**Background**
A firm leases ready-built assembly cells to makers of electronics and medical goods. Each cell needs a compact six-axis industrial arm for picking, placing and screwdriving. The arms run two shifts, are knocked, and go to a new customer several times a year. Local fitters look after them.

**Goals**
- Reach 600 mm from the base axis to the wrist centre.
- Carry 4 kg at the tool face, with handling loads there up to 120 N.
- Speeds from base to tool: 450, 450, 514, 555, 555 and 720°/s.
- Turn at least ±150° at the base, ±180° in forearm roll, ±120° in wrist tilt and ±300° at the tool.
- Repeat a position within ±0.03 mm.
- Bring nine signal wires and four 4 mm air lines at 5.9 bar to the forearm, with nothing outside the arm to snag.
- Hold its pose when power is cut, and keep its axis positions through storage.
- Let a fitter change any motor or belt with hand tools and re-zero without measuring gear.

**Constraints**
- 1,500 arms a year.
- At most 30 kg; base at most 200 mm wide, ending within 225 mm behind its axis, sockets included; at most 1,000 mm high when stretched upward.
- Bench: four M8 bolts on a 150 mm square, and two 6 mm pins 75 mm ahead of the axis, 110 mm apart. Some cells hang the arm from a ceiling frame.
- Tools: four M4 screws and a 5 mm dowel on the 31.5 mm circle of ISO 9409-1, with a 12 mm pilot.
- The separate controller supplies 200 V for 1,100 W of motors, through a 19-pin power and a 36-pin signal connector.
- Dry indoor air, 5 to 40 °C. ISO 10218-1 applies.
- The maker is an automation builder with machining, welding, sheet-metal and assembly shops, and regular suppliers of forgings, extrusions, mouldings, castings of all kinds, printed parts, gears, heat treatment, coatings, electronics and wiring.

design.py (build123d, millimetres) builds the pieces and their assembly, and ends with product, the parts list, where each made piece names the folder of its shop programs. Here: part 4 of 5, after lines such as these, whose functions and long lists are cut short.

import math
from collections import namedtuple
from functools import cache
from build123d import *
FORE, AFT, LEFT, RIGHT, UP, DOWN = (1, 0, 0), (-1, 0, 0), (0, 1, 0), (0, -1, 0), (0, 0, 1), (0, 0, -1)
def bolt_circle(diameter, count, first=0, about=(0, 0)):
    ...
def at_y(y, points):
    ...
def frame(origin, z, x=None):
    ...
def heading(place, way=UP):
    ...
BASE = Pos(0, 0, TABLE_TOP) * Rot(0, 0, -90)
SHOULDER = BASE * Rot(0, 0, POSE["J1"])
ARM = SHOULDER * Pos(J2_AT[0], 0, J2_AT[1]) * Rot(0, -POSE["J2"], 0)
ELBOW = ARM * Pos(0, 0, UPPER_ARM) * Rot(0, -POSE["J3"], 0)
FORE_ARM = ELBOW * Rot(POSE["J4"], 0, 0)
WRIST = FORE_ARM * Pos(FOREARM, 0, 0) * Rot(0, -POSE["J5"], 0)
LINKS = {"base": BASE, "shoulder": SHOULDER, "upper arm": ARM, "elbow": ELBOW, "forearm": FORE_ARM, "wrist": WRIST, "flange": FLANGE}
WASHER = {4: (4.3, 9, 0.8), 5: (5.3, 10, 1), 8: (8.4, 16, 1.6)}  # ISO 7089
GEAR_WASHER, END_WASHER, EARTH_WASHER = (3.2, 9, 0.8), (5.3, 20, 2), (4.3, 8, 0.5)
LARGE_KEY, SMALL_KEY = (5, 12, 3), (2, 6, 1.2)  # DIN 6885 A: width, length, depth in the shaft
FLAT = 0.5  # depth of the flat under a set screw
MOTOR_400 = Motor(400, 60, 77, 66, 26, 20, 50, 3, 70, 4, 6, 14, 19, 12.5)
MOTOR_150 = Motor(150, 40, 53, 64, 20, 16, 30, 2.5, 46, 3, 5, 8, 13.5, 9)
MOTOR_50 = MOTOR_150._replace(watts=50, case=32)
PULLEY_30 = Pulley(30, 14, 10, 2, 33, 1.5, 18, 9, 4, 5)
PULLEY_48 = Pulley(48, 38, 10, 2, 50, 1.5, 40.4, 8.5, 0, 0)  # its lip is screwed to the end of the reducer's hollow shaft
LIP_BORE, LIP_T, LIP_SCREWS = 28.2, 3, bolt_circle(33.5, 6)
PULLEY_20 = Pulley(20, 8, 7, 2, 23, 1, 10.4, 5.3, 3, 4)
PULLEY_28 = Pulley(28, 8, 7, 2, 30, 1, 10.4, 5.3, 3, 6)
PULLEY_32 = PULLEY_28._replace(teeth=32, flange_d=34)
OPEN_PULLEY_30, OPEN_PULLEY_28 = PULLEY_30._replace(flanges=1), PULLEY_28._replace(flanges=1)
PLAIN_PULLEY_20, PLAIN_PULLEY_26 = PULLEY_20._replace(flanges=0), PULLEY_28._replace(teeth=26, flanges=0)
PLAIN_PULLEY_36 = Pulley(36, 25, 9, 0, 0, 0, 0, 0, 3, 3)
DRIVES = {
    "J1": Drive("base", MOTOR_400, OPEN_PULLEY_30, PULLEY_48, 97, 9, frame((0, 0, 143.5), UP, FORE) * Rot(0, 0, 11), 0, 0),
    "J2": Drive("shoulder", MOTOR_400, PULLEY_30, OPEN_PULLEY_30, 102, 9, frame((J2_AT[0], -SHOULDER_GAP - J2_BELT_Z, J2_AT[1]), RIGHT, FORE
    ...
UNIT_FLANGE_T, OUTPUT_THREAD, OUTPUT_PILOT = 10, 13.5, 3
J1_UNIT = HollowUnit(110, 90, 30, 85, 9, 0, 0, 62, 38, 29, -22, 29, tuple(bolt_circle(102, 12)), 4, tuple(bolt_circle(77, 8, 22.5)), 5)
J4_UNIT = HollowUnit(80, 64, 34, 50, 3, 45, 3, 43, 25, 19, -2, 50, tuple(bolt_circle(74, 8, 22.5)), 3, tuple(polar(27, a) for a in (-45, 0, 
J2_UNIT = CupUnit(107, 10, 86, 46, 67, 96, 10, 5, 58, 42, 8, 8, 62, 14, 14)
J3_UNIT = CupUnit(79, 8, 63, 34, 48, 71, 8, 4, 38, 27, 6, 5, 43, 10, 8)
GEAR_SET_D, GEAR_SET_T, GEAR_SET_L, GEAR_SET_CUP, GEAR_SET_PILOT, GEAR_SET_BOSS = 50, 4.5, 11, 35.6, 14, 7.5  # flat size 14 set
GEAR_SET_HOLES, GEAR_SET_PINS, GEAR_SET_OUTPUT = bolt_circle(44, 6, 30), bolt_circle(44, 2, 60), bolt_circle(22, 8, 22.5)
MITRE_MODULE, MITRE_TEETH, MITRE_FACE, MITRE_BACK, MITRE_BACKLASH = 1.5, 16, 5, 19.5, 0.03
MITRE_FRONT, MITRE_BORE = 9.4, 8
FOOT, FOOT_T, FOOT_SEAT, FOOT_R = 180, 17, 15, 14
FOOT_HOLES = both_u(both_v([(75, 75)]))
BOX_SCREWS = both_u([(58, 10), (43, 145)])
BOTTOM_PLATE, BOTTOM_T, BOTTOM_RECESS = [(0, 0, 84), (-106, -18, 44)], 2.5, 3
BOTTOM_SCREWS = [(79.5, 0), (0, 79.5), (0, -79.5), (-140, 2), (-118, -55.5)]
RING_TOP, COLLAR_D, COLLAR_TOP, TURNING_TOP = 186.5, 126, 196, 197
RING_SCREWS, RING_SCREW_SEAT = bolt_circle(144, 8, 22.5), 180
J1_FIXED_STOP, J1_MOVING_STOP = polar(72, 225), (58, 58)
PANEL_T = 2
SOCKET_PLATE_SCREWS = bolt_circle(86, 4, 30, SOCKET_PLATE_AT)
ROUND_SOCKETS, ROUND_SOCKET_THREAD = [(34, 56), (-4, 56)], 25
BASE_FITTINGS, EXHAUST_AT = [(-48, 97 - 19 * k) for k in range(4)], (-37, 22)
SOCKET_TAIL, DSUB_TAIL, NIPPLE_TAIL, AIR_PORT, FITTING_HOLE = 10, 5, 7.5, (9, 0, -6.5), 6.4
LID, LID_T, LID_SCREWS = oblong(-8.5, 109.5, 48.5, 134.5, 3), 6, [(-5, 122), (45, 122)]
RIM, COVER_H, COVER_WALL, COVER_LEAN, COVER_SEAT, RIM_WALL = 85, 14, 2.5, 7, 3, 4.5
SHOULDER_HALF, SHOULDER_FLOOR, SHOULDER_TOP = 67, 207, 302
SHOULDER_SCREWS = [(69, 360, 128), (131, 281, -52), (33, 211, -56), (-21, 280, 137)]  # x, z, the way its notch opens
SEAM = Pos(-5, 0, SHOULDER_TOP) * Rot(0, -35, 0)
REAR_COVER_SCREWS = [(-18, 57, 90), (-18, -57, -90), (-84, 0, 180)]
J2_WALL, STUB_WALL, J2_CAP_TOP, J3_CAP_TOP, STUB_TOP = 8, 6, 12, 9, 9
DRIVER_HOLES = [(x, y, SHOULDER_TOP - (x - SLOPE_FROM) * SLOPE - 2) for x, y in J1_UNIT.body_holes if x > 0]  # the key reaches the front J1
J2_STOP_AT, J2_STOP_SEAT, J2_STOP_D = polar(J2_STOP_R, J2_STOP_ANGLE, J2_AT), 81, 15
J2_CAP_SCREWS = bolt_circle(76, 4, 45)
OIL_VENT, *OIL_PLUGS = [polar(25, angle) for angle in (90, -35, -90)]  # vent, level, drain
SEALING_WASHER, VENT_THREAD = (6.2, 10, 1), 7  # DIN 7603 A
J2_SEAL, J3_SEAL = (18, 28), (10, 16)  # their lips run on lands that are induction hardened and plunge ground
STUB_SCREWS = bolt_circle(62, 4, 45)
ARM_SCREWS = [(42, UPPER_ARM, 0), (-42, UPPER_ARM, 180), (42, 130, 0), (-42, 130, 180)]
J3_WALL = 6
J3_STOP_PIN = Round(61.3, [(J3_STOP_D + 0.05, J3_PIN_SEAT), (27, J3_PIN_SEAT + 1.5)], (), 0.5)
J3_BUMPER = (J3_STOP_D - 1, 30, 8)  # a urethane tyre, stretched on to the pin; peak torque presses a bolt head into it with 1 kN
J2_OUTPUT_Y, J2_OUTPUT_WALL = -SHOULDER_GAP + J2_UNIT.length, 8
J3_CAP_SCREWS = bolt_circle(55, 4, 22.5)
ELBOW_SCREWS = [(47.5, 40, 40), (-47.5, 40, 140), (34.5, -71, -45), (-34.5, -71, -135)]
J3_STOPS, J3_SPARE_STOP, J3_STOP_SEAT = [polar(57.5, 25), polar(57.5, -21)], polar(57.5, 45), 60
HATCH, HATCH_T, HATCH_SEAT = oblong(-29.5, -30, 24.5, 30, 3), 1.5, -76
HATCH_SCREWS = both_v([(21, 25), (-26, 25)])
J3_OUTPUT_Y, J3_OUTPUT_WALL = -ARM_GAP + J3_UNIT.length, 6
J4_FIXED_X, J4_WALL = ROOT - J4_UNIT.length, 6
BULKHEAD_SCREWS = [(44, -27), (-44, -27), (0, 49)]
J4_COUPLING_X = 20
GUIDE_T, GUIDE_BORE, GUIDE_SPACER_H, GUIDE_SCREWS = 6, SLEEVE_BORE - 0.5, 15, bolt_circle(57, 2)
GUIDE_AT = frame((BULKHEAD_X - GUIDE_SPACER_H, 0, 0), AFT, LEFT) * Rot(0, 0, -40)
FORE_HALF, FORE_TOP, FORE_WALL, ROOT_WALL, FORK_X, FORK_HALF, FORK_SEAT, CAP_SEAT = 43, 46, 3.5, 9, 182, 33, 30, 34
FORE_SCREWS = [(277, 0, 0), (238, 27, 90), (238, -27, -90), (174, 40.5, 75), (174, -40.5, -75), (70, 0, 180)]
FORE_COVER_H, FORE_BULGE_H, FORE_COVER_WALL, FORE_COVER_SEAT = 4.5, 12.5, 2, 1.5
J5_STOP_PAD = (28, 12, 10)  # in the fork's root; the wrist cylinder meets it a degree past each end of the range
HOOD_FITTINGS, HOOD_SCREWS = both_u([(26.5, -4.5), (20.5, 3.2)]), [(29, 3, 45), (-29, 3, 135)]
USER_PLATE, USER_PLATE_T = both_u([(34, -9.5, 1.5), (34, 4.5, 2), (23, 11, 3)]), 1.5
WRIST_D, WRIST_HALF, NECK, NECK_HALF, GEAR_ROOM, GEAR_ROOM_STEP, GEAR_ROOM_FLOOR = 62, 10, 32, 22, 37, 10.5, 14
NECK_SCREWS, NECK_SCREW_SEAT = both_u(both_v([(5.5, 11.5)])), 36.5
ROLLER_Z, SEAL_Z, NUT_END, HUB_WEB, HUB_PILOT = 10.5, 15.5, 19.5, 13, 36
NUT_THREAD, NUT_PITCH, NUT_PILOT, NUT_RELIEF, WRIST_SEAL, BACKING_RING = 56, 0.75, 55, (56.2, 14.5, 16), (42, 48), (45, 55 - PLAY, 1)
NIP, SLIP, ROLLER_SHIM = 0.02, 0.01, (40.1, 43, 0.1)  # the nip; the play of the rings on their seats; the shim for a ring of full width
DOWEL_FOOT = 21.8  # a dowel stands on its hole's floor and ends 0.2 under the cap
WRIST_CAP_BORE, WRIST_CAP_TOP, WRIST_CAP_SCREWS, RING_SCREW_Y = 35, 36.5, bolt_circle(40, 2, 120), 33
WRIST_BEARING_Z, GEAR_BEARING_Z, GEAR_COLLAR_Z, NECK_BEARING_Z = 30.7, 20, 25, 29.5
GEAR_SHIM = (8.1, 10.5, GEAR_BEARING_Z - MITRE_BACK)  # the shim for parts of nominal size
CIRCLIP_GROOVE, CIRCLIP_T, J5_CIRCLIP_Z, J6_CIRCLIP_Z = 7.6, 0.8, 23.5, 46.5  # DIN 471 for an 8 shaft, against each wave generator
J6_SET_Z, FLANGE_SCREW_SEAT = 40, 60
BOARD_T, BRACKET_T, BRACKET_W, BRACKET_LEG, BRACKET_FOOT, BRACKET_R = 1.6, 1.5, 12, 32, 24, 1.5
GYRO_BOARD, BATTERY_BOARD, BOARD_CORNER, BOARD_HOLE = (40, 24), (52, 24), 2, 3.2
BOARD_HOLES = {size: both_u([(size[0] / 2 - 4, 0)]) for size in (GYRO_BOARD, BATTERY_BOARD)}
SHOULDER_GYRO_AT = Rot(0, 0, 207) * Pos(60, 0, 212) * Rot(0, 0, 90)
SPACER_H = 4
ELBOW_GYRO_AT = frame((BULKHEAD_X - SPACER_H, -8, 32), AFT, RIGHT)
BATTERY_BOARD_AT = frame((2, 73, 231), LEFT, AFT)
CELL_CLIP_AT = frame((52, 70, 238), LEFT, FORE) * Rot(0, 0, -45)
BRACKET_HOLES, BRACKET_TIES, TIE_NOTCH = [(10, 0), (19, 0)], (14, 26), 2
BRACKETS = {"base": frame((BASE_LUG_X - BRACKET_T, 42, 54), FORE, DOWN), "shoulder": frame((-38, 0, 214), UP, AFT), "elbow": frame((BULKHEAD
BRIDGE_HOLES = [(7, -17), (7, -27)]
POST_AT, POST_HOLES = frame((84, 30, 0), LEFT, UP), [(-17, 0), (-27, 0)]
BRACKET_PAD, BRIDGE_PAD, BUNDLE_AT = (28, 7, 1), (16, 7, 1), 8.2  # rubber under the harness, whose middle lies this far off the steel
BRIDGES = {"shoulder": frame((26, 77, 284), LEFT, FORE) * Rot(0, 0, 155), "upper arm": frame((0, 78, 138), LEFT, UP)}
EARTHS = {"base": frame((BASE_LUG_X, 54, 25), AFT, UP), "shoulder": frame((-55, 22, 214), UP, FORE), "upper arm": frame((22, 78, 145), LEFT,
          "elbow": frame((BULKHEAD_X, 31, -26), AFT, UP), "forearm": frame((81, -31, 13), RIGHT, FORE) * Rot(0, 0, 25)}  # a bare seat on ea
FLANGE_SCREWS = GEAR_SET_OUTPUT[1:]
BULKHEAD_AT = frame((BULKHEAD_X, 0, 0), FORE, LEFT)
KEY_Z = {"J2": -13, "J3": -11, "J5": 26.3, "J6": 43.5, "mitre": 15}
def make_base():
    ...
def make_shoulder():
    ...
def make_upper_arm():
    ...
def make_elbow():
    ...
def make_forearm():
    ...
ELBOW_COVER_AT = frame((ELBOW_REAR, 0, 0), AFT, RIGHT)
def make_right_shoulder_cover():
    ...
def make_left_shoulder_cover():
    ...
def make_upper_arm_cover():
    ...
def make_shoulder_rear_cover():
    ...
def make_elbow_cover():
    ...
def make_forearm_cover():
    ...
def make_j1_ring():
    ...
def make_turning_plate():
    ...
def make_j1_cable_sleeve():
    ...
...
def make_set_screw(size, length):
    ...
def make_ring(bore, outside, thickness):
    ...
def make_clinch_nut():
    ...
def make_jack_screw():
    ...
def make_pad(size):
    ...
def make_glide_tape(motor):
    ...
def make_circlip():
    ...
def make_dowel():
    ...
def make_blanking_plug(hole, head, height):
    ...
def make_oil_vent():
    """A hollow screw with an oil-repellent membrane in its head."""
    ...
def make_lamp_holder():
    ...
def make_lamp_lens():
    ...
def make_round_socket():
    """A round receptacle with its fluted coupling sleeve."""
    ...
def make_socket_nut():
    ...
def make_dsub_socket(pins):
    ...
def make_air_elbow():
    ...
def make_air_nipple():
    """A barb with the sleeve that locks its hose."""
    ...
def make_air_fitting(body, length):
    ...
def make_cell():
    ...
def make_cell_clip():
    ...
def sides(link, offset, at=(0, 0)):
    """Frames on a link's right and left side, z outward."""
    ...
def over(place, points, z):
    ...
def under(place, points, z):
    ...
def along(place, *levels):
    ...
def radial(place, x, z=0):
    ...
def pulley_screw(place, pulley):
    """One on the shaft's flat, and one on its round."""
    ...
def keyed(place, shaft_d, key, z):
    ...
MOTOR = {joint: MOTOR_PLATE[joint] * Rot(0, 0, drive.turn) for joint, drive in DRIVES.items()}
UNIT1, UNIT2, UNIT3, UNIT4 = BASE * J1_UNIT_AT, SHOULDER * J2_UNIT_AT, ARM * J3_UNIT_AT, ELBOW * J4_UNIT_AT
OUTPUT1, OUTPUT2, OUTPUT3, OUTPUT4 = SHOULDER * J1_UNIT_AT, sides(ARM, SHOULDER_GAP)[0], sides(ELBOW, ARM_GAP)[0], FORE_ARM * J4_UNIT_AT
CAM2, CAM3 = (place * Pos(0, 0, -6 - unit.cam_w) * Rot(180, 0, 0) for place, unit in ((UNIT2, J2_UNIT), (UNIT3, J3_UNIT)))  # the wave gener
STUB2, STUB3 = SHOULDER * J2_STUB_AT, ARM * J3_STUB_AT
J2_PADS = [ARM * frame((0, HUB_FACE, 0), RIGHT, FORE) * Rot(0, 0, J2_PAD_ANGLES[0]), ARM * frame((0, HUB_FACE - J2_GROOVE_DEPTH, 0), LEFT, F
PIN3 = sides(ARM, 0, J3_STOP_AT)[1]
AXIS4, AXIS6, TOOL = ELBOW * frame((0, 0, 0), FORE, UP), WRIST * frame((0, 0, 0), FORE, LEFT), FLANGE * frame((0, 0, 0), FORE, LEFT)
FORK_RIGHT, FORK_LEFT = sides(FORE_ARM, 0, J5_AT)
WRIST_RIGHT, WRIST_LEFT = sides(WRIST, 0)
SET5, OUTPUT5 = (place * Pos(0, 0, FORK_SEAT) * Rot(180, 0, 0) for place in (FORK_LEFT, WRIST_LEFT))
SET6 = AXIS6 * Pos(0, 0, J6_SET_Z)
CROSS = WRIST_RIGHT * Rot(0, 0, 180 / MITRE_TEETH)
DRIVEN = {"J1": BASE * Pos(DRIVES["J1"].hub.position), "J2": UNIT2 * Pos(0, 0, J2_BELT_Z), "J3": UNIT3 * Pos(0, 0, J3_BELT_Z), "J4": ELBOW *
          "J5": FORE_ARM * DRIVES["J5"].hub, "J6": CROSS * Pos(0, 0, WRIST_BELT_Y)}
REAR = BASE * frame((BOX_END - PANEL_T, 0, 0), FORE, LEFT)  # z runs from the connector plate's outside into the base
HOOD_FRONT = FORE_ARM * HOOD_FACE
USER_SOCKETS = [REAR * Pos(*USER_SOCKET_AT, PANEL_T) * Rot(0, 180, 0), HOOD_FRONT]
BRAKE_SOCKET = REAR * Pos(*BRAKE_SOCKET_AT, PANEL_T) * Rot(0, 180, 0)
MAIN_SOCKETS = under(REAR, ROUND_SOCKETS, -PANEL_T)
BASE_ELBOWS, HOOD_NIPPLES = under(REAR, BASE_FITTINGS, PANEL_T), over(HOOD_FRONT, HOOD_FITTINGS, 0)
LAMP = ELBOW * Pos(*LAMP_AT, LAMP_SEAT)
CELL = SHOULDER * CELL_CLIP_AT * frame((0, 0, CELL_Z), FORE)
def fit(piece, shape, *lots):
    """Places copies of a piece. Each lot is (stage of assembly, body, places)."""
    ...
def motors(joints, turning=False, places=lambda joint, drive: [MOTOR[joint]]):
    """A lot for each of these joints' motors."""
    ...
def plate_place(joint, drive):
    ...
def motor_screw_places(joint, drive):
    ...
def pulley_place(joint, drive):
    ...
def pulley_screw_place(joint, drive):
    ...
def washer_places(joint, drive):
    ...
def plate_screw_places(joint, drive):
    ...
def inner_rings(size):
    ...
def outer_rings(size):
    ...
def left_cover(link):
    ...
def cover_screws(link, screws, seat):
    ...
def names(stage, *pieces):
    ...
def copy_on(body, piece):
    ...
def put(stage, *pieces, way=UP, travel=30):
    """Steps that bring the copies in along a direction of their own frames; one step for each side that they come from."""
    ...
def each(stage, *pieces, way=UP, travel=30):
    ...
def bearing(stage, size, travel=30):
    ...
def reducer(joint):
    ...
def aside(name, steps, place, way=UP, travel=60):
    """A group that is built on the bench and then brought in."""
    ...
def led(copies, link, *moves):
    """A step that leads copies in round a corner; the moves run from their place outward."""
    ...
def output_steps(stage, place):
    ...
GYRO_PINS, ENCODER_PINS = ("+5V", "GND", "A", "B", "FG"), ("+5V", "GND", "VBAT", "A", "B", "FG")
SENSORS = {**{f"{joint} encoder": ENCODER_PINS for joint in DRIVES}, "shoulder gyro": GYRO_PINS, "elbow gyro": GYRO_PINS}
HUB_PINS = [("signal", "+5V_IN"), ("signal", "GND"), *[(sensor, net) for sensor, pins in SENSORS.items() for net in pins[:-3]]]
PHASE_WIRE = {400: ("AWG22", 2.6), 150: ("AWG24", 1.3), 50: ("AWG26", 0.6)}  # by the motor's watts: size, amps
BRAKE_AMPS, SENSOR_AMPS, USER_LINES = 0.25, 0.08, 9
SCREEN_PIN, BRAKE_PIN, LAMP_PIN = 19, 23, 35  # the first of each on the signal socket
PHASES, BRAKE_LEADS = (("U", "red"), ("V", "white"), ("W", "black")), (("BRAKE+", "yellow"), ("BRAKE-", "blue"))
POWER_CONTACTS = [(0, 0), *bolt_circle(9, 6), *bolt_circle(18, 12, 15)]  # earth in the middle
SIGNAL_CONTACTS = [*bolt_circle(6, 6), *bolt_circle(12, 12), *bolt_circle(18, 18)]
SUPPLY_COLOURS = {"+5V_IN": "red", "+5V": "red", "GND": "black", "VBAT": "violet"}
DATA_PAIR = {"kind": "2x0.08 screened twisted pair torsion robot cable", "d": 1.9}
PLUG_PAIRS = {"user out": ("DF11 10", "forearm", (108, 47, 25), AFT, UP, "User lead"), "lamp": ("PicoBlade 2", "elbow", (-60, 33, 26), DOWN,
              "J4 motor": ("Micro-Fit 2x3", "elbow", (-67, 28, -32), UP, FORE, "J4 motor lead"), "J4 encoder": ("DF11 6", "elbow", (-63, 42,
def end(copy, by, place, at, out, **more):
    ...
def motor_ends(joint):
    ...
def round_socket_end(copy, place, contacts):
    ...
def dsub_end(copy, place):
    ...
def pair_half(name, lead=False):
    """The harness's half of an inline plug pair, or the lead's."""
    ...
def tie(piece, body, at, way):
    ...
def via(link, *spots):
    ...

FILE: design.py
def harness_ends():
    return {
        "power": round_socket_end("Power socket-1", MAIN_SOCKETS[0], POWER_CONTACTS), "signal": round_socket_end("Signal socket-1", MAIN_SOCKETS[1], SIGNAL_CONTACTS),
        "release": dsub_end("Brake release socket-1", BRAKE_SOCKET), "user in": dsub_end("User socket-1", USER_SOCKETS[0]),
        **{f"{link} earth": end(screw.name, "ring M4", screw.place, (0, 0, 0), (0.9, 0, 0.4), row=heading(screw.place)) for link in EARTHS for screw in [copy_on(link, "Earth screw")]},
        **{name: pair_half(name) for name in PLUG_PAIRS},
        "hub": {"board": "Battery board-1", "ref": "J1"},
        "shoulder gyro": {"board": "Gyro board-1", "ref": "J1"}, "elbow gyro": {"board": "Gyro board-2", "ref": "J1"},
        **{name: plug for joint in DRIVES if joint != "J4" for name, plug in motor_ends(joint).items()},
        **{f"air {k}": end(f"Air elbow-{k}", "fitting", place, AIR_PORT, FORE) for k, place in enumerate(BASE_ELBOWS, 1)},
        **{f"air {k + 4}": end(f"Air nipple-{k}", "fitting", place, (0, 0, -NIPPLE_TAIL), DOWN) for k, place in enumerate(HOOD_NIPPLES, 1)},
    }


def harness_holds():
    return {
        "base": tie("Cable bracket", "base", (-BUNDLE_AT, 0, BRACKET_TIES[1]), UP), "shoulder": tie("Cable bracket", "shoulder", (-BUNDLE_AT, 0, BRACKET_TIES[1]), UP),
        "cheek": tie("Cable bridge", "shoulder", (0, 0, BRACKET_T + BUNDLE_AT), FORE), "upper arm": tie("Cable bridge", "upper arm", (0, 0, BRACKET_T + BUNDLE_AT), FORE),
        "elbow": tie("Cable bracket", "elbow", (-BUNDLE_AT, 0, BRACKET_TIES[0]), UP), "forearm": tie("Cable post", "forearm", (0, 0, BRACKET_T + BUNDLE_AT), FORE),
    }


def harness_runs():
    return [
        {"via": ["base", 328, *via(BASE, (-55, 43, 64), (-16, 50, 61), (18, 33, 57), (16, 5, 73), (0, 0, 105), (0, 0, 130), (0, 0, 180)), *via(SHOULDER, (-5, 0, 201), (-19, 0, 217)), "shoulder"], "cover": "braid"},
        {"via": ["shoulder", 145, *via(SHOULDER, (-32, 10, 263), (-29, 38, 270), (-17, 66, 268), (2, 83, 273)), "cheek"], "cover": "braid"},
        {"via": ["cheek", 285, *via(SHOULDER, (70, 86, 305), (93, 77, 317), (100, 58, 320)), *via(ARM, (0, 38, 8), (0, 32, 40), (0, 42, 75), (0, 70, 103)), "upper arm"], "cover": "braid"},
        {"via": ["upper arm", 194, *via(ARM, (0, 87, 190), (0, 87, 228), (0, 78, 245)), *via(ELBOW, (0, 61, 0), (-8, 43, 0)), "elbow"], "cover": "braid"},
        # Beyond the J4 sleeve the greased braid goes on untied, in a loop round the J6 motor's end: 180 degrees on this length are 448 a metre on average, and the hoses bear 500.
        {"via": ["elbow", 402, *via(ELBOW, (-57, 40, 0), (-71, 35, 0), (-77, 21, 0), (-73, 7, 0), (-60, 0, 0), (-40, 0, 0), (0, 0, 0), (40, 0, -1), (60, 0, -1)),
                 *via(FORE_ARM, (77, -1, 3), (95, -4, 14), (112, -3, 23), (126, 9, 27), (130, 28, 22), (129, 43, 7), (122, 45, -15), (104, 45, -26), (87, 42, -17)), "forearm"], "cover": "braid"},
        # The leads and hoses to the connector plate let it be held 80 off the base.
        ["power", 160, *via(BASE, (-136, 37, 64), (-134, 46, 95), (-120, 51, 117), (-104, 50, 100), (-99, 45, 73)), "base"],
        ["signal", 165, *via(BASE, (-135, -6, 63), (-131, -4, 90), (-130, 14, 106), (-120, 30, 92), (-106, 37, 69)), "base"],
        ["release", 95, *via(BASE, (-141, 18, 114), (-139, 10, 88), (-138, 1, 64)), "signal"],
        ["user in", 185, *via(BASE, (-136, -22, 122), (-130, 10, 122), (-112, 34, 122), (-92, 38, 108), (-97, 38, 85), (-96, 40, 68)), "base"],
        ["base earth", 72, *via(BASE, (-114, 54, 46), (-112, 49, 58)), "base"],
        ["J1 motor", 55, *via(BASE, (-96, 24, 55), (-103, 33, 62)), "base"],
        ["J1 encoder", 90, *via(BASE, (-96, 24, 30), (-112, 27, 44), (-111, 36, 59)), "base"],
        *[[f"air {k}", length, *via(BASE, *spots), "base"] for k, length, spots in (
            (1, 185, [(-146, -16, 102), (-143, 12, 101), (-141, 44, 98), (-127, 54, 78), (-106, 48, 65)]),
            (2, 180, [(-146, -10, 80), (-144, 22, 85), (-139, 50, 77), (-122, 53, 63), (-102, 46, 62)]),
            (3, 180, [(-141, -22, 54), (-132, -8, 34), (-130, 18, 27), (-127, 37, 42), (-110, 41, 59)]),
            (4, 180, [(-144, -18, 33), (-141, 4, 19), (-138, 32, 20), (-131, 45, 40), (-113, 44, 57)]))],
        ["J2 motor", 65, *via(SHOULDER, (-14, 2, 282), (-27, -3, 272)), "shoulder"],
        ["J2 encoder", 70, *via(SHOULDER, (-12, 23, 282), (-22, 11, 274), (-26, 3, 260)), "shoulder"],
        ["shoulder gyro", 95, *via(SHOULDER, (-58, -28, 245), (-47, -17, 265), (-35, -4, 260)), "shoulder"],
        ["shoulder earth", 75, *via(SHOULDER, (-36, 24, 228), (-38, 22, 250), (-36, 9, 258)), "shoulder"],
        ["hub", 70, *via(SHOULDER, (1, 91, 246), (1, 90, 264)), "cheek"],
        ["J3 motor", 140, *via(ARM, (-34, 2, 88), (-30, 35, 94), (-10, 68, 108)), "upper arm"],
        ["J3 encoder", 145, *via(ARM, (-29, 19, 88), (-20, 45, 95), (-7, 71, 109)), "upper arm"],
        ["upper arm earth", 50, *via(ARM, (20, 86, 166), (10, 87, 170), (3, 88, 158)), "upper arm"],
        ["J4 motor", 50, *via(ELBOW, (-64, 30, -14), (-54, 35, -6)), "elbow"],
        ["J4 encoder", 43, *via(ELBOW, (-61, 42, -12), (-52, 39, -4)), "elbow"],
        ["lamp", 45, *via(ELBOW, (-59, 34, 12), (-54, 36, 4)), "elbow"],
        ["elbow gyro", 90, *via(ELBOW, (-69, 1, 27), (-70, 16, 28), (-68, 30, 22), (-58, 36, 8)), "elbow"],
        ["elbow earth", 40, *via(ELBOW, (-59, 33, -6), (-54, 36, 0)), "elbow"],
        ["J5 motor", 108, *via(FORE_ARM, (144, -6, 37), (122, 8, 35), (104, 26, 30), (89, 37, 18)), "forearm"],
        ["J5 encoder", 130, *via(FORE_ARM, (146, -21, 35), (122, 2, 36), (102, 22, 32), (87, 36, 18)), "forearm"],
        ["J6 motor", 68, *via(FORE_ARM, (109, 15, 24), (97, 28, 24), (88, 37, 15)), "forearm"],
        ["J6 encoder", 60, *via(FORE_ARM, (111, 31, 20), (99, 37, 24), (88, 40, 16)), "forearm"],
        ["forearm earth", 105, *via(FORE_ARM, (96, -31, 21), (98, -15, 28), (92, 12, 26), (86, 33, 17)), "forearm"],
        ["user out", 45, *via(FORE_ARM, (89, 45, 21)), "forearm"],
        *[[f"air {k}", length, *via(FORE_ARM, *spots), "forearm"] for k, length, spots in (
            (5, 145, [(79, 26, 34), (81, 20, 21), (96, 12, 22), (109, 21, 29), (103, 36, 30), (88, 40, 21)]),
            (6, 135, [(78, 20, 42), (80, 15, 29), (95, 7, 28), (110, 17, 33), (104, 33, 33), (88, 38, 24)]),
            (7, 120, [(78, -20, 42), (79, -19, 29), (89, -11, 24), (92, 6, 27), (87, 24, 28), (83, 36, 18)]),
            (8, 105, [(79, -26, 35), (79, -20, 22), (80, -3, 18), (82, 22, 20), (83, 35, 14)]))],
    ]


def harness_wires():
    bonds = ["power.1", *[f"{link} earth.1" for link in EARTHS]]
    wires = [["PE", near, far, "0.75 mm2 flex PTFE green-yellow"] for near, far in zip(bonds, bonds[1:])]
    wires += [["LAMP+", f"signal.{LAMP_PIN}", "lamp.1", "AWG28 flex PTFE orange", 0.02], ["LAMP-", f"signal.{LAMP_PIN + 1}", "lamp.2", "AWG28 flex PTFE grey", 0.02]]
    for k, (joint, drive) in enumerate(DRIVES.items()):
        size, amps = PHASE_WIRE[drive.motor.watts]
        wires += [[f"{joint}_{net}", f"power.{2 + 3 * k + n}", f"{joint} motor.{1 + n}", f"{size} flex PTFE 600 V {colour}", amps] for n, (net, colour) in enumerate(PHASES)]
        wires.append(["PE", f"{drive.link} earth.1", f"{joint} motor.4", f"{size} flex PTFE 600 V green-yellow"])
        wires += [[f"{joint}_{net}", f"signal.{BRAKE_PIN + 2 * k + n}", to, f"{gauge} {colour}", BRAKE_AMPS] for n, (net, colour) in enumerate(BRAKE_LEADS)
                  for to, gauge in ((f"{joint} motor.{5 + n}", "AWG26 flex PTFE 600 V"), (f"release.{1 + 2 * k + n}", "AWG28 flex PTFE"))]
    for pin, (to, net) in enumerate(HUB_PINS, 1):
        size, far, amps = ("AWG24", pin, SENSOR_AMPS * len(SENSORS)) if to == "signal" else ("AWG28", SENSORS[to].index(net) + 1, SENSOR_AMPS)
        wires.append([net, f"hub.{pin}", f"{to}.{far}", f"{size} flex PTFE {SUPPLY_COLOURS[net]}", amps])
    return wires + [[f"USER{k}", f"user in.{k}", f"user out.{k}", "AWG28 flex PTFE brown", 0.5] for k in range(1, USER_LINES + 1)]


def harness_cables():
    """Each screen ends on its sensor's frame-ground pin; at the signal socket two screens share a pin."""
    pairs = [{**DATA_PAIR, "from": sensor, "to": "signal",
              "cores": [*[[f"{net}>{sensor.upper().replace(' ', '_')}_{net}", str(pins.index(net) + 1), str(2 * k + pin), colour, 0.03] for net, pin, colour in (("A", 3, "blue"), ("B", 4, "white"))],
                        ["FG", str(len(pins)), str(SCREEN_PIN + k // 2), "screen", 0]]}
             for k, (sensor, pins) in enumerate(SENSORS.items())]
    return pairs + [{"kind": "PU hose 4x2.5", "d": 4, "from": f"air {k}", "to": f"air {k + 4}"} for k in range(1, 5)]

def j4_leads():
    """They are plugged to the motor on the bench, and go in and out with it."""
    size, amps = PHASE_WIRE[DRIVES["J4"].motor.watts]
    cores = [*[(f"J4_{net}", colour, amps) for net, colour in PHASES], ("PE", "green-yellow", 0), *[(f"J4_{net}", colour, BRAKE_AMPS) for net, colour in BRAKE_LEADS]]
    motor, encoder = ({"name": f"{name} lead", "after": "J4 motor plate-1", "ends": {"socket": socket, "plug": pair_half(name, True)}} for name, socket in motor_ends("J4").items())
    return [{**motor, "runs": [["socket", 75, *via(ELBOW, (-12, 32, -51), (-35, 27, -51), (-58, 27, -51)), "plug"]],
             "wires": [[net, f"plug.{pin}", f"socket.{pin}", f"{size} flex PTFE 600 V {colour}", load] for pin, (net, colour, load) in enumerate(cores, 1)]},
            {**encoder, "runs": [["socket", 105, *via(ELBOW, (4, 33, -55), (-12, 33, -58), (-40, 32, -55), (-56, 34, -50), (-62, 40, -40)), "plug"]],
             "wires": [[net, f"plug.{pin}", f"socket.{pin}", f"AWG28 flex PTFE {SUPPLY_COLOURS[net]}", SENSOR_AMPS] for pin, net in enumerate(ENCODER_PINS[:3], 1)],
             "cables": [{**DATA_PAIR, "from": "plug", "to": "socket", "cores": [["A", "4", "4", "blue", 0.03], ["B", "5", "5", "white", 0.03], ["FG", "6", "6", "screen", 0]]}]}]


if __name__ == "__main__":
    assembly = Compound(children=[
        *fit("Base", make_base(), ("base", "base", [BASE])),  # Base
        *fit("Foot washer", make_ring(*WASHER[8]), ("table", "base", over(BASE, FOOT_HOLES, FOOT_SEAT))),  # Foot washer
        *fit("Foot bolt", make_cap_screw(8, 30), ("table", "base", over(BASE, FOOT_HOLES, FOOT_SEAT + WASHER[8][2]))),  # Foot bolt
        *fit("Bottom plate", make_bottom_plate(), ("covers", "base", along(BASE, BOTTOM_RECESS - BOTTOM_T))),  # Bottom plate
        *fit("Bottom plate screw", make_sunk_screw(8), ("covers", "base", under(BASE, BOTTOM_SCREWS, BOTTOM_RECESS - BOTTOM_T))),  # Bottom plate screw
        *fit("Connector plate", make_connector_plate(), ("panel", "base", [REAR])),  # Connector plate
        *fit("Connector plate screw", make_button_screw(4, 8), ("base", "base", under(REAR, BOX_SCREWS, 0))),  # Connector plate screw
        *fit("Socket plate", make_socket_plate(), ("sockets", "base", along(REAR, -PANEL_T))),  # Socket plate
        *fit("Socket plate screw", make_button_screw(3, 6), ("panel", "base", under(REAR, SOCKET_PLATE_SCREWS, -PANEL_T))),  # Socket plate screw
        *fit("Clinch nut", make_clinch_nut(), ("panel", "base", over(REAR, SOCKET_PLATE_SCREWS + LID_SCREWS, PANEL_T))),  # Clinch nut
        *fit("Power socket", make_round_socket(), ("sockets", "base", MAIN_SOCKETS[:1])),  # Power socket
        *fit("Signal socket", make_round_socket(), ("sockets", "base", MAIN_SOCKETS[1:])),  # Signal socket
        *fit("Socket nut", make_socket_nut(), ("sockets", "base", over(REAR, ROUND_SOCKETS, 0))),  # Socket nut
        *fit("User socket", make_dsub_socket(9), ("panel", "base", USER_SOCKETS[:1]), ("hood", "forearm", USER_SOCKETS[1:])),  # User socket
        *fit("Brake release socket", make_dsub_socket(15), ("panel", "base", [BRAKE_SOCKET])),  # Brake release socket
        *fit("Jack screw", make_jack_screw(), ("panel", "base", over(USER_SOCKETS[0], dsub_screws(9), PANEL_T) + over(BRAKE_SOCKET, dsub_screws(15), PANEL_T)),
             ("hood", "forearm", over(USER_SOCKETS[1], dsub_screws(9), USER_PLATE_T))),  # Jack screw
        *fit("Socket lid", make_socket_lid(), ("panel", "base", along(REAR, -LID_T))),  # Socket lid
        *fit("Socket lid screw", make_button_screw(3, 10), ("panel", "base", under(REAR, LID_SCREWS, -LID_T))),  # Socket lid screw
        *fit("Air elbow", make_air_elbow(), ("panel", "base", BASE_ELBOWS)),  # Air elbow
        *fit("Air nipple", make_air_nipple(), ("hood", "forearm", HOOD_NIPPLES)),  # Air nipple
        *fit("Base air fitting", make_air_fitting(15, 19), ("panel", "base", under(REAR, BASE_FITTINGS, 0))),  # Base air fitting
        *fit("Forearm air fitting", make_air_fitting(9, 9), ("hood", "forearm", over(HOOD_FRONT, HOOD_FITTINGS, USER_PLATE_T))),  # Forearm air fitting
        *fit("Exhaust plug", make_blanking_plug(12.3, 20, 4), ("panel", "base", under(REAR, [EXHAUST_AT], 0))),  # Exhaust plug
        *fit("Earth washer", make_ring(*EARTH_WASHER), *[("earth", link, [LINKS[link] * place]) for link, place in EARTHS.items()]),  # Earth washer
        *fit("Earth screw", make_cap_screw(4, 8), *[("earth", link, along(LINKS[link] * place, EARTH_WASHER[2])) for link, place in EARTHS.items()]),  # Earth screw

        *fit("J1 ring", make_j1_ring(), ("J1 gear", "base", [BASE])),  # J1 ring
        *fit("J1 ring screw", make_cap_screw(6, 20), ("base", "base", over(BASE, RING_SCREWS, RING_SCREW_SEAT))),  # J1 ring screw
        *fit("J1 flexspline", make_hollow_flexspline(J1_UNIT), ("J1 gear", "base", [UNIT1])),  # J1 flexspline
        *fit("J1 circular spline", make_hollow_ring(J1_UNIT), ("J1 gear", "shoulder", [OUTPUT1])),  # J1 circular spline
        *fit("J1 wave generator", make_j1_wave_generator(), ("J1 gear", "J1 input", [UNIT1])),  # J1 wave generator
        *fit("J1 reducer screw", make_cap_screw(4, 20), ("J1 gear", "base", under(UNIT1, J1_UNIT.flange_holes, 0))),  # J1 reducer screw
        *fit("Turning plate", make_turning_plate(), ("shoulder", "shoulder", [SHOULDER])),  # Turning plate
        *fit("J1 cable sleeve", make_j1_cable_sleeve(), ("shoulder", "shoulder", [SHOULDER])),  # J1 cable sleeve
        *fit("J1 output screw", make_cap_screw(5, 25), ("shoulder", "shoulder", over(SHOULDER, J1_UNIT.body_holes, SHOULDER_FLOOR))),  # J1 output screw
        *fit("J1 stop bolt", make_cap_screw(10, 12), ("shoulder", "shoulder", under(SHOULDER, [J1_MOVING_STOP], TURNING_TOP))),  # J1 stop bolt
        *fit("Stop bolt", make_cap_screw(8, 10), ("base", "base", over(BASE, [J1_FIXED_STOP], RING_TOP)),
             ("elbow", "elbow", [ELBOW * frame(spot, LEFT) for spot in at_y(J3_STOP_SEAT, J3_STOPS)])),  # Stop bolt

        *fit("Shoulder", make_shoulder(), ("shoulder", "shoulder", [SHOULDER])),  # Shoulder
        *fit("Driver hole plug", make_ring(0, 6.3, -4), ("shoulder", "shoulder", [SHOULDER * Pos(*spot) for spot in DRIVER_HOLES])),  # Driver hole plug
        *fit("Right shoulder cover", make_right_shoulder_cover(), ("covers", "shoulder", sides(SHOULDER, RIM)[:1])),  # Right shoulder cover
        *fit("Left shoulder cover", make_left_shoulder_cover(), ("covers", "shoulder", [left_cover(SHOULDER)])),  # Left shoulder cover
        *fit("Shoulder rear cover", make_shoulder_rear_cover(), ("covers", "shoulder", [SHOULDER * SEAM])),  # Shoulder rear cover
        *fit("J2 circular spline", make_cup_ring(J2_UNIT), ("upper arm", "shoulder", [UNIT2])),  # J2 circular spline
        *fit("J2 flexspline", make_cup_flexspline(J2_UNIT), ("upper arm", "upper arm", [OUTPUT2])),  # J2 flexspline
        *fit("J2 wave generator", make_cup_generator(J2_UNIT), ("J2 input", "J2 input", [UNIT2])),  # J2 wave generator
        *fit("J2 end washer", make_ring(*END_WASHER), ("J2 input", "J2 input", [CAM2])),  # J2 end washer
        *fit("J2 end screw", make_cap_screw(5, 12), ("J2 input", "J2 input", along(CAM2, END_WASHER[2]))),  # J2 end screw
        *fit("J2 reducer screw", make_cap_screw(5, 16), ("shoulder", "shoulder", over(UNIT2, bolt_circle(J2_UNIT.bolts, J2_UNIT.count), J2_WALL))),  # J2 reducer screw
        *fit("J2 output screw", make_cap_screw(8, 20), ("upper arm", "upper arm", under(OUTPUT2, bolt_circle(J2_UNIT.out_bolts, J2_UNIT.out_count), -J2_UNIT.length - J2_OUTPUT_WALL))),  # J2 output screw
        *fit("J2 input cap", make_j2_input_cap(), ("J2 input", "shoulder", [UNIT2])),  # J2 input cap
        *fit("J2 cap screw", make_cap_screw(4, 10), ("shoulder", "shoulder", over(UNIT2, J2_CAP_SCREWS, J2_CAP_TOP))),  # J2 cap screw
        *fit("J2 input shaft", make_j2_input_shaft(), ("J2 input", "J2 input", [UNIT2])),  # J2 input shaft
        *fit("J2 lip seal", make_lip_seal(*J2_SEAL), ("J2 input", "shoulder", along(UNIT2, -4))),  # J2 lip seal
        *fit("J2 O-ring", make_o_ring(64.5), ("J2 input", "shoulder", along(UNIT2, -2.2))),  # J2 O-ring
        *fit("Sealing washer", make_ring(*SEALING_WASHER), ("J2 input", "shoulder", over(UNIT2, [OIL_VENT, *OIL_PLUGS], J2_CAP_TOP))),  # Sealing washer
        *fit("Oil plug", make_cap_screw(6, 10), ("J2 input", "shoulder", over(UNIT2, OIL_PLUGS, J2_CAP_TOP + SEALING_WASHER[2]))),  # Oil plug
        *fit("Oil vent", make_oil_vent(), ("J2 input", "shoulder", over(UNIT2, [OIL_VENT], J2_CAP_TOP + SEALING_WASHER[2]))),  # Oil vent
        *fit("J2 stop pin", make_j2_stop_pin(), ("shoulder", "shoulder", sides(SHOULDER, 0, J2_STOP_AT)[1:])),  # J2 stop pin
        *fit("J2 stop pad", make_j2_stop_pad(), ("upper arm", "upper arm", J2_PADS)),  # J2 stop pad
        *fit("Support stub", make_support_stub(), ("shoulder", "shoulder", [STUB2]), ("upper arm", "upper arm", [STUB3])),  # Support stub
        *fit("Stub screw", make_cap_screw(3, 8), ("shoulder", "shoulder", over(STUB2, STUB_SCREWS, STUB_TOP)), ("upper arm", "upper arm", over(STUB3, STUB_SCREWS, STUB_TOP))),  # Stub screw

        *fit("Upper arm", make_upper_arm(), ("upper arm", "upper arm", [ARM])),  # Upper arm
        *fit("Upper arm cover", make_upper_arm_cover(), ("covers", "upper arm", [sides(ARM, RIM)[0], left_cover(ARM)])),  # Upper arm cover
        *fit("J3 circular spline", make_cup_ring(J3_UNIT), ("elbow", "upper arm", [UNIT3])),  # J3 circular spline
        *fit("J3 flexspline", make_cup_flexspline(J3_UNIT), ("elbow", "elbow", [OUTPUT3])),  # J3 flexspline
        *fit("J3 wave generator", make_cup_generator(J3_UNIT), ("J3 input", "J3 input", [UNIT3])),  # J3 wave generator
        *fit("J3 reducer screw", make_cap_screw(4, 12), ("upper arm", "upper arm", over(UNIT3, bolt_circle(J3_UNIT.bolts, J3_UNIT.count), J3_WALL))),  # J3 reducer screw
        *fit("J3 output screw", make_cap_screw(5, 16), ("elbow", "elbow", under(OUTPUT3, bolt_circle(J3_UNIT.out_bolts, J3_UNIT.out_count), -J3_UNIT.length - J3_OUTPUT_WALL))),  # J3 output screw
        *fit("J3 input cap", make_j3_input_cap(), ("J3 input", "upper arm", [UNIT3])),  # J3 input cap
        *fit("J3 cap screw", make_cap_screw(3, 8), ("upper arm", "upper arm", over(UNIT3, J3_CAP_SCREWS, J3_CAP_TOP))),  # J3 cap screw
        *fit("J3 input shaft", make_j3_input_shaft(), ("J3 input", "J3 input", [UNIT3])),  # J3 input shaft
        *fit("J3 lip seal", make_lip_seal(*J3_SEAL), ("J3 input", "upper arm", along(UNIT3, -4))),  # J3 lip seal
        *fit("J3 O-ring", make_o_ring(45.5), ("J3 input", "upper arm", along(UNIT3, -2.2))),  # J3 O-ring
        *fit("J3 stop pin", make_j3_stop_pin(), ("upper arm", "upper arm", [PIN3])),  # J3 stop pin
        *fit("J3 bumper", make_ring(*J3_BUMPER), ("upper arm", "upper arm", along(PIN3, J3_STOP_PIN.start))),  # J3 bumper

        *fit("Elbow", make_elbow(), ("elbow", "elbow", [ELBOW])),  # Elbow
        *fit("Elbow cover", make_elbow_cover(), ("covers", "elbow", [ELBOW * ELBOW_COVER_AT])),  # Elbow cover
        *fit("Elbow hatch", make_elbow_hatch(), ("covers", "elbow", along(ELBOW, HATCH_SEAT - HATCH_T))),  # Elbow hatch
        *fit("Hatch screw", make_button_screw(3, 6), ("covers", "elbow", under(ELBOW, HATCH_SCREWS, HATCH_SEAT - HATCH_T))),  # Hatch screw
        *fit("Lamp holder", make_lamp_holder(), ("elbow", "elbow", [LAMP])),  # Lamp holder
        *fit("Lamp lens", make_lamp_lens(), ("elbow", "elbow", [LAMP])),  # Lamp lens
        *fit("J4 flexspline", make_hollow_flexspline(J4_UNIT), ("forearm", "forearm", [OUTPUT4])),  # J4 flexspline
        *fit("J4 circular spline", make_hollow_ring(J4_UNIT), ("forearm", "elbow", [UNIT4])),  # J4 circular spline
        *fit("J4 wave generator", make_j4_wave_generator(), ("forearm", "J4 input", [UNIT4])),  # J4 wave generator
        *fit("J4 output screw", make_cap_screw(3, 16), ("forearm", "forearm", over(OUTPUT4, J4_UNIT.flange_holes, UNIT_FLANGE_T))),  # J4 output screw
        *fit("J4 reducer screw", make_cap_screw(3, 12), ("elbow", "elbow", over(UNIT4, J4_UNIT.body_holes, J4_UNIT.length + J4_WALL))),  # J4 reducer screw
        *fit("J4 input shaft", make_j4_input_shaft(), ("J4 input", "J4 input", [AXIS4])),  # J4 input shaft
        *fit("J4 cable sleeve", make_j4_cable_sleeve(), ("forearm", "forearm", [AXIS4])),  # J4 cable sleeve
        *fit("J4 sleeve flange", make_j4_sleeve_flange(), ("forearm", "forearm", [AXIS4])),  # J4 sleeve flange
        *fit("J4 cable guide", make_j4_cable_guide(), ("elbow", "elbow", [ELBOW * GUIDE_AT])),  # J4 cable guide
        *fit("Guide spacer", make_ring(3.2, 6, GUIDE_SPACER_H), ("elbow", "elbow", over(ELBOW * GUIDE_AT, GUIDE_SCREWS, -GUIDE_SPACER_H))),  # Guide spacer
        *fit("Guide screw", make_cap_screw(3, 25), ("elbow", "elbow", over(ELBOW * GUIDE_AT, GUIDE_SCREWS, GUIDE_T))),  # Guide screw
        *fit("Bulkhead", make_bulkhead(), ("bulkhead", "elbow", [ELBOW * BULKHEAD_AT])),  # Bulkhead
        *fit("Bulkhead screw", make_cap_screw(4, 16), ("elbow", "elbow", under(ELBOW * BULKHEAD_AT, BULKHEAD_SCREWS, 0))),  # Bulkhead screw
        *fit("Cover screw", make_cap_screw(4, 10), ("covers", "shoulder", cover_screws(SHOULDER, SHOULDER_SCREWS, RIM + COVER_SEAT) + over(SHOULDER * SEAM, REAR_COVER_SCREWS, COVER_SEAT)),
             ("covers", "upper arm", cover_screws(ARM, ARM_SCREWS, RIM + COVER_SEAT)), ("covers", "elbow", over(ELBOW * ELBOW_COVER_AT, ELBOW_SCREWS, COVER_SEAT))),  # Cover screw

        *fit("Forearm", make_forearm(), ("forearm", "forearm", [FORE_ARM])),  # Forearm
        *fit("Forearm cover", make_forearm_cover(), ("covers", "forearm", sides(FORE_ARM, FORE_HALF))),  # Forearm cover
        *fit("User plate", make_user_plate(), ("hood", "forearm", [HOOD_FRONT])),  # User plate
        *fit("User plate screw", make_cap_screw(3, 8), ("forearm", "forearm", over(HOOD_FRONT, HOOD_SCREWS, USER_PLATE_T))),  # User plate screw
        *fit("J5 stop pad", make_pad(J5_STOP_PAD), ("forearm", "forearm", [FORE_ARM * frame((FORK_X, 0, 0), FORE, UP)])),  # J5 stop pad
        *fit("Forearm cover screw", make_cap_screw(3, 6), ("covers", "forearm", cover_screws(FORE_ARM, FORE_SCREWS, FORE_HALF + FORE_COVER_SEAT))),  # Forearm cover screw
        *fit("J5 side ring", make_j5_side_ring(), ("J5 gear", "forearm", [FORK_LEFT])),  # J5 side ring
        *fit("J5 dowel", make_dowel(), ("forearm", "forearm", over(FORK_LEFT, GEAR_SET_PINS, DOWEL_FOOT))),  # J5 dowel
        *fit("J6 side ring", make_j6_side_ring(), ("wrist", "forearm", [FORK_RIGHT])),  # J6 side ring
        *fit("Side ring screw", make_cap_screw(3, 12), ("forearm", "forearm", over(FORK_LEFT, GEAR_SET_HOLES, RING_SCREW_Y) + over(FORK_RIGHT, GEAR_SET_HOLES, RING_SCREW_Y))),  # Side ring screw
        *fit("J5 input cap", make_j5_input_cap(), ("J5 input", "forearm", [FORK_LEFT])),  # J5 input cap
        *fit("Cross shaft cap", make_cross_shaft_cap(), ("cross shaft", "forearm", [FORK_RIGHT])),  # Cross shaft cap
        *fit("Wrist cap screw", make_button_screw(3, 6), ("forearm", "forearm", over(FORK_LEFT, WRIST_CAP_SCREWS, WRIST_CAP_TOP) + over(FORK_RIGHT, WRIST_CAP_SCREWS, WRIST_CAP_TOP))),  # Wrist cap screw
        *fit("J5 input shaft", make_j5_input_shaft(), ("J5 input", "J5 input", [FORK_LEFT])),  # J5 input shaft
        *fit("Cross shaft", make_cross_shaft(), ("cross shaft", "cross shaft", [CROSS])),  # Cross shaft

        *fit("Wrist ring", make_wrist_ring(), ("wrist", "wrist", [WRIST])),  # Wrist ring
        *fit("Grease plug", make_set_screw(8, 8), ("wrist", "wrist", [WRIST * frame((0.5 - WRIST_D / 2, 0, 0), AFT)])),  # Grease plug
        *fit("Wrist circular spline", make_wrist_circular_spline(), ("J5 gear", "forearm", [SET5 * Rot(0, 0, 60)]), ("J6 gear", "wrist", [SET6])),  # Wrist circular spline
        *fit("Wrist flexspline", make_wrist_flexspline(), ("J5 gear", "wrist", [OUTPUT5]), ("J6 gear", "flange", along(TOOL, J6_SET_Z))),  # Wrist flexspline
        *fit("Wrist wave generator", make_wrist_wave_generator(), ("J5 input", "J5 input", [SET5]), ("J6 gear", "J6 input", [SET6])),  # Wrist wave generator
        *fit("J5 output screw", make_sunk_screw(8), ("J5 gear", "wrist", under(WRIST_LEFT, GEAR_SET_OUTPUT, GEAR_ROOM_FLOOR))),  # J5 output screw
        *fit("Mitre gear", make_mitre_gear(), ("cross shaft", "cross shaft", [CROSS]), ("wrist", "J6 input", [AXIS6])),  # Mitre gear
        *fit("Gear shim", make_ring(*GEAR_SHIM), ("cross shaft", "cross shaft", along(CROSS, MITRE_BACK)), ("J6 input", "J6 input", along(AXIS6, MITRE_BACK))),  # Gear shim
        *fit("J6 spacer", make_ring(8.1, 10.5, 6), ("J6 input", "J6 input", along(AXIS6, NECK_BEARING_Z + 5))),  # J6 spacer
        *fit("Gear washer", make_ring(*GEAR_WASHER), ("cross shaft", "cross shaft", under(CROSS, [(0, 0)], MITRE_FRONT)), ("wrist", "J6 input", under(AXIS6, [(0, 0)], MITRE_FRONT)),
             ("J3 input", "J3 input", [CAM3])),  # Gear washer
        *fit("Gear screw", make_button_screw(3, 8), ("cross shaft", "cross shaft", under(CROSS, [(0, 0)], MITRE_FRONT - GEAR_WASHER[2])),
             ("wrist", "J6 input", under(AXIS6, [(0, 0)], MITRE_FRONT - GEAR_WASHER[2])), ("J3 input", "J3 input", along(CAM3, GEAR_WASHER[2]))),  # Gear screw
        *fit("J6 input shaft", make_j6_input_shaft(), ("J6 input", "J6 input", [AXIS6])),  # J6 input shaft
        *fit("Wrist cylinder", make_wrist_cylinder(), ("J6 gear", "wrist", [AXIS6])),  # Wrist cylinder
        *fit("Neck screw", make_cap_screw(3, 10), ("J6 gear", "wrist", over(AXIS6, NECK_SCREWS, NECK_SCREW_SEAT))),  # Neck screw
        *fit("J6 reducer screw", make_cap_screw(3, 8), ("J6 gear", "wrist", over(SET6, GEAR_SET_HOLES, GEAR_SET_T))),  # J6 reducer screw
        *fit("Circlip", make_circlip(), ("J5 input", "J5 input", under(FORK_LEFT, [(0, 0)], J5_CIRCLIP_Z)), ("J6 gear", "J6 input", along(AXIS6, J6_CIRCLIP_Z))),  # Circlip
        *fit("Backing ring", make_ring(*BACKING_RING), ("J6 gear", "wrist", along(SET6, ROLLER_Z - BACKING_RING[2]))),  # Backing ring
        *fit("Bearing nut", make_bearing_nut(), ("J5 gear", "forearm", [SET5]), ("J6 gear", "wrist", [SET6])),  # Bearing nut
        *fit("Wrist lip seal", make_lip_seal(*WRIST_SEAL), ("J5 gear", "forearm", along(SET5, SEAL_Z)), ("J6 gear", "wrist", along(SET6, SEAL_Z))),  # Wrist lip seal
        *fit("Output hub", make_output_hub(), ("J5 gear", "wrist", [OUTPUT5]), ("J6 gear", "flange", along(TOOL, J6_SET_Z))),  # Output hub
        *fit("Roller shim", make_ring(*ROLLER_SHIM), ("J5 gear", "wrist", along(OUTPUT5, ROLLER_Z - ROLLER_SHIM[2])), ("J6 gear", "flange", along(SET6, ROLLER_Z - ROLLER_SHIM[2]))),  # Roller shim
        *fit("Tool flange", make_tool_flange(), ("J6 gear", "flange", [TOOL])),  # Tool flange
        *fit("Flange screw", make_cap_screw(3, 12), ("J6 gear", "flange", over(TOOL, FLANGE_SCREWS, FLANGE_SCREW_SEAT))),  # Flange screw

        *fit("Motor 400 W stator", make_motor_stator(MOTOR_400), *motors("J1 J2")),  # Motor 400 W stator
        *fit("Motor 400 W rotor", make_motor_rotor(MOTOR_400), *motors("J1 J2", True)),  # Motor 400 W rotor
        *fit("Motor 400 W brake", make_motor_brake(MOTOR_400), *motors("J1 J2")),  # Motor 400 W brake
        *fit("Motor 400 W encoder", make_motor_encoder(MOTOR_400), *motors("J1 J2")),  # Motor 400 W encoder
        *fit("Motor 150 W stator", make_motor_stator(MOTOR_150), *motors("J3")),  # Motor 150 W stator
        *fit("Motor 150 W rotor", make_motor_rotor(MOTOR_150), *motors("J3", True)),  # Motor 150 W rotor
        *fit("Motor 150 W brake", make_motor_brake(MOTOR_150), *motors("J3")),  # Motor 150 W brake
        *fit("Motor 150 W encoder", make_motor_encoder(MOTOR_150), *motors("J3")),  # Motor 150 W encoder
        *fit("Motor 50 W stator", make_motor_stator(MOTOR_50), *motors("J4 J5 J6")),  # Motor 50 W stator
        *fit("Motor 50 W rotor", make_motor_rotor(MOTOR_50), *motors("J4 J5 J6", True)),  # Motor 50 W rotor
        *fit("Motor 50 W brake", make_motor_brake(MOTOR_50), *motors("J4 J5 J6")),  # Motor 50 W brake
        *fit("Motor 50 W encoder", make_motor_encoder(MOTOR_50), *motors("J4 J5 J6")),  # Motor 50 W encoder
        *fit("Large motor plate", make_large_motor_plate(), *motors("J1", False, plate_place)),  # Large motor plate
        *fit("J2 motor plate", make_j2_motor_plate(), *motors("J2", False, plate_place)),  # J2 motor plate
        *fit("Small motor plate", make_small_motor_plate(), *motors("J3 J5", False, plate_place)),  # Small motor plate
        *fit("J4 motor plate", make_j4_motor_plate(), *motors("J4", False, plate_place)),  # J4 motor plate
        *fit("J6 motor plate", make_j6_motor_plate(), *motors("J6", False, plate_place)),  # J6 motor plate
        *fit("Large motor screw", make_cap_screw(4, 10), *motors("J1 J2", False, motor_screw_places)),  # Large motor screw
        *fit("Small motor screw", make_cap_screw(3, 8), *motors("J3 J4 J5 J6", False, motor_screw_places)),  # Small motor screw
        *fit("Washer M5", make_ring(*WASHER[5]), *motors("J1 J2", False, washer_places)),  # Washer M5
        *fit("Washer M4", make_ring(*WASHER[4]), *motors("J3 J4 J5 J6", False, washer_places)),  # Washer M4
        *fit("Large plate screw", make_cap_screw(5, 12), *motors("J1 J2", False, plate_screw_places)),  # Large plate screw
        *fit("Small plate screw", make_cap_screw(4, 10), *motors("J3 J4 J5 J6", False, plate_screw_places)),  # Small plate screw
        *fit("Pulley 20", make_pulley(PULLEY_20), *motors("J5 J6", True, pulley_place)),  # Pulley 20
        *fit("Pulley 28", make_pulley(PULLEY_28), *motors("J4", True, pulley_place)),  # Pulley 28
        *fit("Pulley 30", make_pulley(PULLEY_30), *motors("J2", True, pulley_place)),  # Pulley 30
        *fit("Pulley 32", make_pulley(PULLEY_32), *motors("J3", True, pulley_place)),  # Pulley 32
        *fit("Pulley 48", make_pulley(PULLEY_48), ("J1 gear", "J1 input", [DRIVEN["J1"]])),  # Pulley 48
        *fit("Open pulley 28", make_pulley(OPEN_PULLEY_28), ("J3 input", "J3 input", [DRIVEN["J3"]])),  # Open pulley 28
        *fit("Open pulley 30", make_pulley(OPEN_PULLEY_30), *motors("J1", True, pulley_place), ("J2 input", "J2 input", [DRIVEN["J2"]])),  # Open pulley 30
        *fit("Plain pulley 20", make_pulley(PLAIN_PULLEY_20), ("cross shaft", "cross shaft", [DRIVEN["J6"]])),  # Plain pulley 20
        *fit("Plain pulley 26", make_pulley(PLAIN_PULLEY_26), ("J5 input", "J5 input", [DRIVEN["J5"]])),  # Plain pulley 26

        *fit("Plain pulley 36", make_pulley(PLAIN_PULLEY_36), ("elbow", "J4 input", [DRIVEN["J4"]])),  # Plain pulley 36
        *fit("Set screw M4x5", make_set_screw(4, 5), *motors("J1 J2", True, pulley_screw_place), ("J2 input", "J2 input", pulley_screw(DRIVEN["J2"], PULLEY_30)),
             ("forearm", "J4 input", radial(AXIS4, J4_UNIT.shaft / 2 - FLAT + 5, J4_COUPLING_X))),  # Set screw M4x5
        *fit("Set screw M3x6", make_set_screw(3, 6), *motors("J3 J4", True, pulley_screw_place), ("J3 input", "J3 input", pulley_screw(DRIVEN["J3"], PULLEY_28)),
             ("J5 input", "J5 input", pulley_screw(DRIVEN["J5"], PLAIN_PULLEY_26))),  # Set screw M3x6
        *fit("Set screw M3x4", make_set_screw(3, 4), *motors("J5 J6", True, pulley_screw_place), ("cross shaft", "cross shaft", pulley_screw(DRIVEN["J6"], PULLEY_20))),  # Set screw M3x4
        *fit("Set screw M3x3", make_set_screw(3, 3), ("elbow", "J4 input", pulley_screw(DRIVEN["J4"], PLAIN_PULLEY_36))),  # Set screw M3x3
        *fit("J1 pulley screw", make_cap_screw(3, 8), ("J1 gear", "J1 input", under(DRIVEN["J1"], LIP_SCREWS, -PULLEY_48.nose_to))),  # J1 pulley screw
        *fit("J1 belt", make_belt("J1"), ("belts", "base", [BASE * DRIVES["J1"].hub])),  # J1 belt
        *fit("J2 belt", make_belt("J2"), ("belts", "shoulder", [SHOULDER * DRIVES["J2"].hub])),  # J2 belt
        *fit("J3 belt", make_belt("J3"), ("belts", "upper arm", [ARM * DRIVES["J3"].hub])),  # J3 belt
        *fit("J4 belt", make_belt("J4"), ("belts", "elbow", [ELBOW * DRIVES["J4"].hub])),  # J4 belt
        *fit("J5 belt", make_belt("J5"), ("belts", "forearm", [FORE_ARM * DRIVES["J5"].hub])),  # J5 belt
        *fit("J6 belt", make_belt("J6"), ("belts", "forearm", [FORE_ARM * DRIVES["J6"].hub])),  # J6 belt
        *fit("Large key", make_key(LARGE_KEY), ("J2 input", "J2 input", keyed(UNIT2, 14, LARGE_KEY, KEY_Z["J2"]))),  # Large key
        *fit("Small key", make_key(SMALL_KEY), ("J3 input", "J3 input", keyed(UNIT3, 8, SMALL_KEY, KEY_Z["J3"])), ("J5 input", "J5 input", keyed(FORK_LEFT, 8, SMALL_KEY, KEY_Z["J5"])),
             ("cross shaft", "cross shaft", keyed(CROSS, 8, SMALL_KEY, KEY_Z["mitre"])),
             ("J6 input", "J6 input", keyed(AXIS6, 8, SMALL_KEY, KEY_Z["mitre"]) + keyed(AXIS6, 8, SMALL_KEY, KEY_Z["J6"]))),  # Small key
        *fit("Bearing 684 inner ring", make_inner_ring("684"), *inner_rings("684")),  # Bearing 684 inner ring
        *fit("Bearing 684 outer ring", make_outer_ring("684"), *outer_rings("684")),  # Bearing 684 outer ring
        *fit("Bearing 688 inner ring", make_inner_ring("688"), *inner_rings("688")),  # Bearing 688 inner ring
        *fit("Bearing 688 outer ring", make_outer_ring("688"), *outer_rings("688")),  # Bearing 688 outer ring
        *fit("Bearing 6902 inner ring", make_inner_ring("6902"), *inner_rings("6902")),  # Bearing 6902 inner ring
        *fit("Bearing 6902 outer ring", make_outer_ring("6902"), *outer_rings("6902")),  # Bearing 6902 outer ring
        *fit("Bearing 6805 inner ring", make_inner_ring("6805"), *inner_rings("6805")),  # Bearing 6805 inner ring
        *fit("Bearing 6805 outer ring", make_outer_ring("6805"), *outer_rings("6805")),  # Bearing 6805 outer ring
        *fit("Bearing 6810 inner ring", make_inner_ring("6810"), *inner_rings("6810")),  # Bearing 6810 inner ring
        *fit("Bearing 6810 outer ring", make_outer_ring("6810"), *outer_rings("6810")),  # Bearing 6810 outer ring
        *fit("Bearing 6709 inner ring", make_inner_ring("6709"), *inner_rings("6709")),  # Bearing 6709 inner ring
        *fit("Bearing 6709 outer ring", make_outer_ring("6709"), *outer_rings("6709")),  # Bearing 6709 outer ring
        *fit("Bearing RAU4005 inner ring", make_inner_ring("RAU4005"), *inner_rings("RAU4005")),  # Bearing RAU4005 inner ring
        *fit("Bearing RAU4005 outer ring", make_outer_ring("RAU4005"), *outer_rings("RAU4005")),  # Bearing RAU4005 outer ring

        *fit("Gyro board", make_gyro_board(), ("shoulder", "shoulder", [SHOULDER * SHOULDER_GYRO_AT]), ("bulkhead", "elbow", [ELBOW * ELBOW_GYRO_AT])),  # Gyro board
        *fit("Battery board", make_battery_board(), ("shoulder", "shoulder", [SHOULDER * BATTERY_BOARD_AT])),  # Battery board
        *fit("Board screw", make_cap_screw(3, 8), ("shoulder", "shoulder", over(SHOULDER * SHOULDER_GYRO_AT, BOARD_HOLES[GYRO_BOARD], BOARD_T)
             + over(SHOULDER * BATTERY_BOARD_AT, BOARD_HOLES[BATTERY_BOARD], BOARD_T))),  # Board screw
        *fit("Board spacer", make_ring(3.2, 6, SPACER_H), ("bulkhead", "elbow", over(ELBOW * ELBOW_GYRO_AT, BOARD_HOLES[GYRO_BOARD], -SPACER_H))),  # Board spacer
        *fit("Spacer screw", make_cap_screw(3, 12), ("bulkhead", "elbow", over(ELBOW * ELBOW_GYRO_AT, BOARD_HOLES[GYRO_BOARD], BOARD_T))),  # Spacer screw
        *fit("Cell clip", make_cell_clip(), ("shoulder", "shoulder", [SHOULDER * CELL_CLIP_AT])),  # Cell clip
        *fit("Cell clip screw", make_sunk_screw(8), ("shoulder", "shoulder", along(SHOULDER * CELL_CLIP_AT, 2))),  # Cell clip screw
        *fit("Cell", make_cell(), ("shoulder", "shoulder", [CELL])),  # Cell
        *fit("Cable bracket", make_cable_bracket(), *[(stage, link, [LINKS[link] * BRACKETS[link]]) for stage, link in zip(("base", "shoulder", "bulkhead"), BRACKETS)]),  # Cable bracket
        *fit("Cable bridge", make_cable_bridge(), *[(link, link, [LINKS[link] * place]) for link, place in BRIDGES.items()]),  # Cable bridge
        *fit("Cable post", make_cable_post(), ("forearm", "forearm", [FORE_ARM * POST_AT])),  # Cable post
        *fit("Glide tape", make_glide_tape(DRIVES["J6"].motor), ("J6 motor", "forearm", [MOTOR["J6"]])),  # Glide tape
        *fit("Bracket pad", make_pad(BRACKET_PAD), *[(stage, link, [LINKS[link] * BRACKETS[link] * frame((0, 0, BRACKET_LEG - BRACKET_PAD[0] / 2), AFT, UP)])
                                                     for stage, link in zip(("base", "shoulder", "bulkhead"), BRACKETS)]),  # Bracket pad
        *fit("Bridge pad", make_pad(BRIDGE_PAD), *[(link, link, over(LINKS[link] * BRIDGES[link], [(3, 0)], BRACKET_T)) for link in ("shoulder", "upper arm")],
             ("forearm", "forearm", over(FORE_ARM * POST_AT, [(-2, 0)], BRACKET_T))),  # Bridge pad
        *fit("Bracket screw", make_button_screw(3, 8), ("base", "base", under(BASE * BRACKETS["base"], BRACKET_HOLES, 0)),
             ("shoulder", "shoulder", over(SHOULDER * BRACKETS["shoulder"], BRACKET_HOLES, BRACKET_T) + over(SHOULDER * BRIDGES["shoulder"], BRIDGE_HOLES, BRACKET_T)),
             ("upper arm", "upper arm", over(ARM * BRIDGES["upper arm"], BRIDGE_HOLES, BRACKET_T)), ("bulkhead", "elbow", under(ELBOW * BRACKETS["elbow"], BRACKET_HOLES, 0)),
             ("forearm", "forearm", over(FORE_ARM * POST_AT, POST_HOLES, BRACKET_T))),  # Bracket screw
    ])

    wrist_steps = [
        *put("wrist", "Wrist ring"), *bearing("wrist", "684"), *aside("J5 gear", put("J5 gear", "J5 side ring") + output_steps("J5 gear", SET5), FORK_LEFT),
        *put("J5 gear", *reducer("Wrist"), way=DOWN), *put("J5 gear", "J5 output screw", travel=50),
        *aside("J6 input", put("J6 input", "J6 input shaft") + bearing("J6 input", "688") + put("J6 input", "Gear shim", way=DOWN) + put("J6 input", "J6 spacer")
               + put("J6 input", "Small key", way=FORE), AXIS6),
        *[step for piece in ("Mitre gear", "Gear washer", "Gear screw") for step in led(names("wrist", piece), WRIST, (-10.5, 0, 0), (0, -60, 0))],
        *put("wrist", "Grease plug"), *bearing("wrist", "6709"), *put("wrist", "J6 side ring"),
        *each("J6 gear", "Wrist cylinder", "Neck screw", "Wrist wave generator", "Circlip", travel=40), *put("J6 gear", *reducer("Wrist")[:2]),
        *each("J6 gear", "J6 reducer screw", "Backing ring"), *output_steps("J6 gear", SET6), *each("J6 gear", "Tool flange", "Flange screw"),
    ]
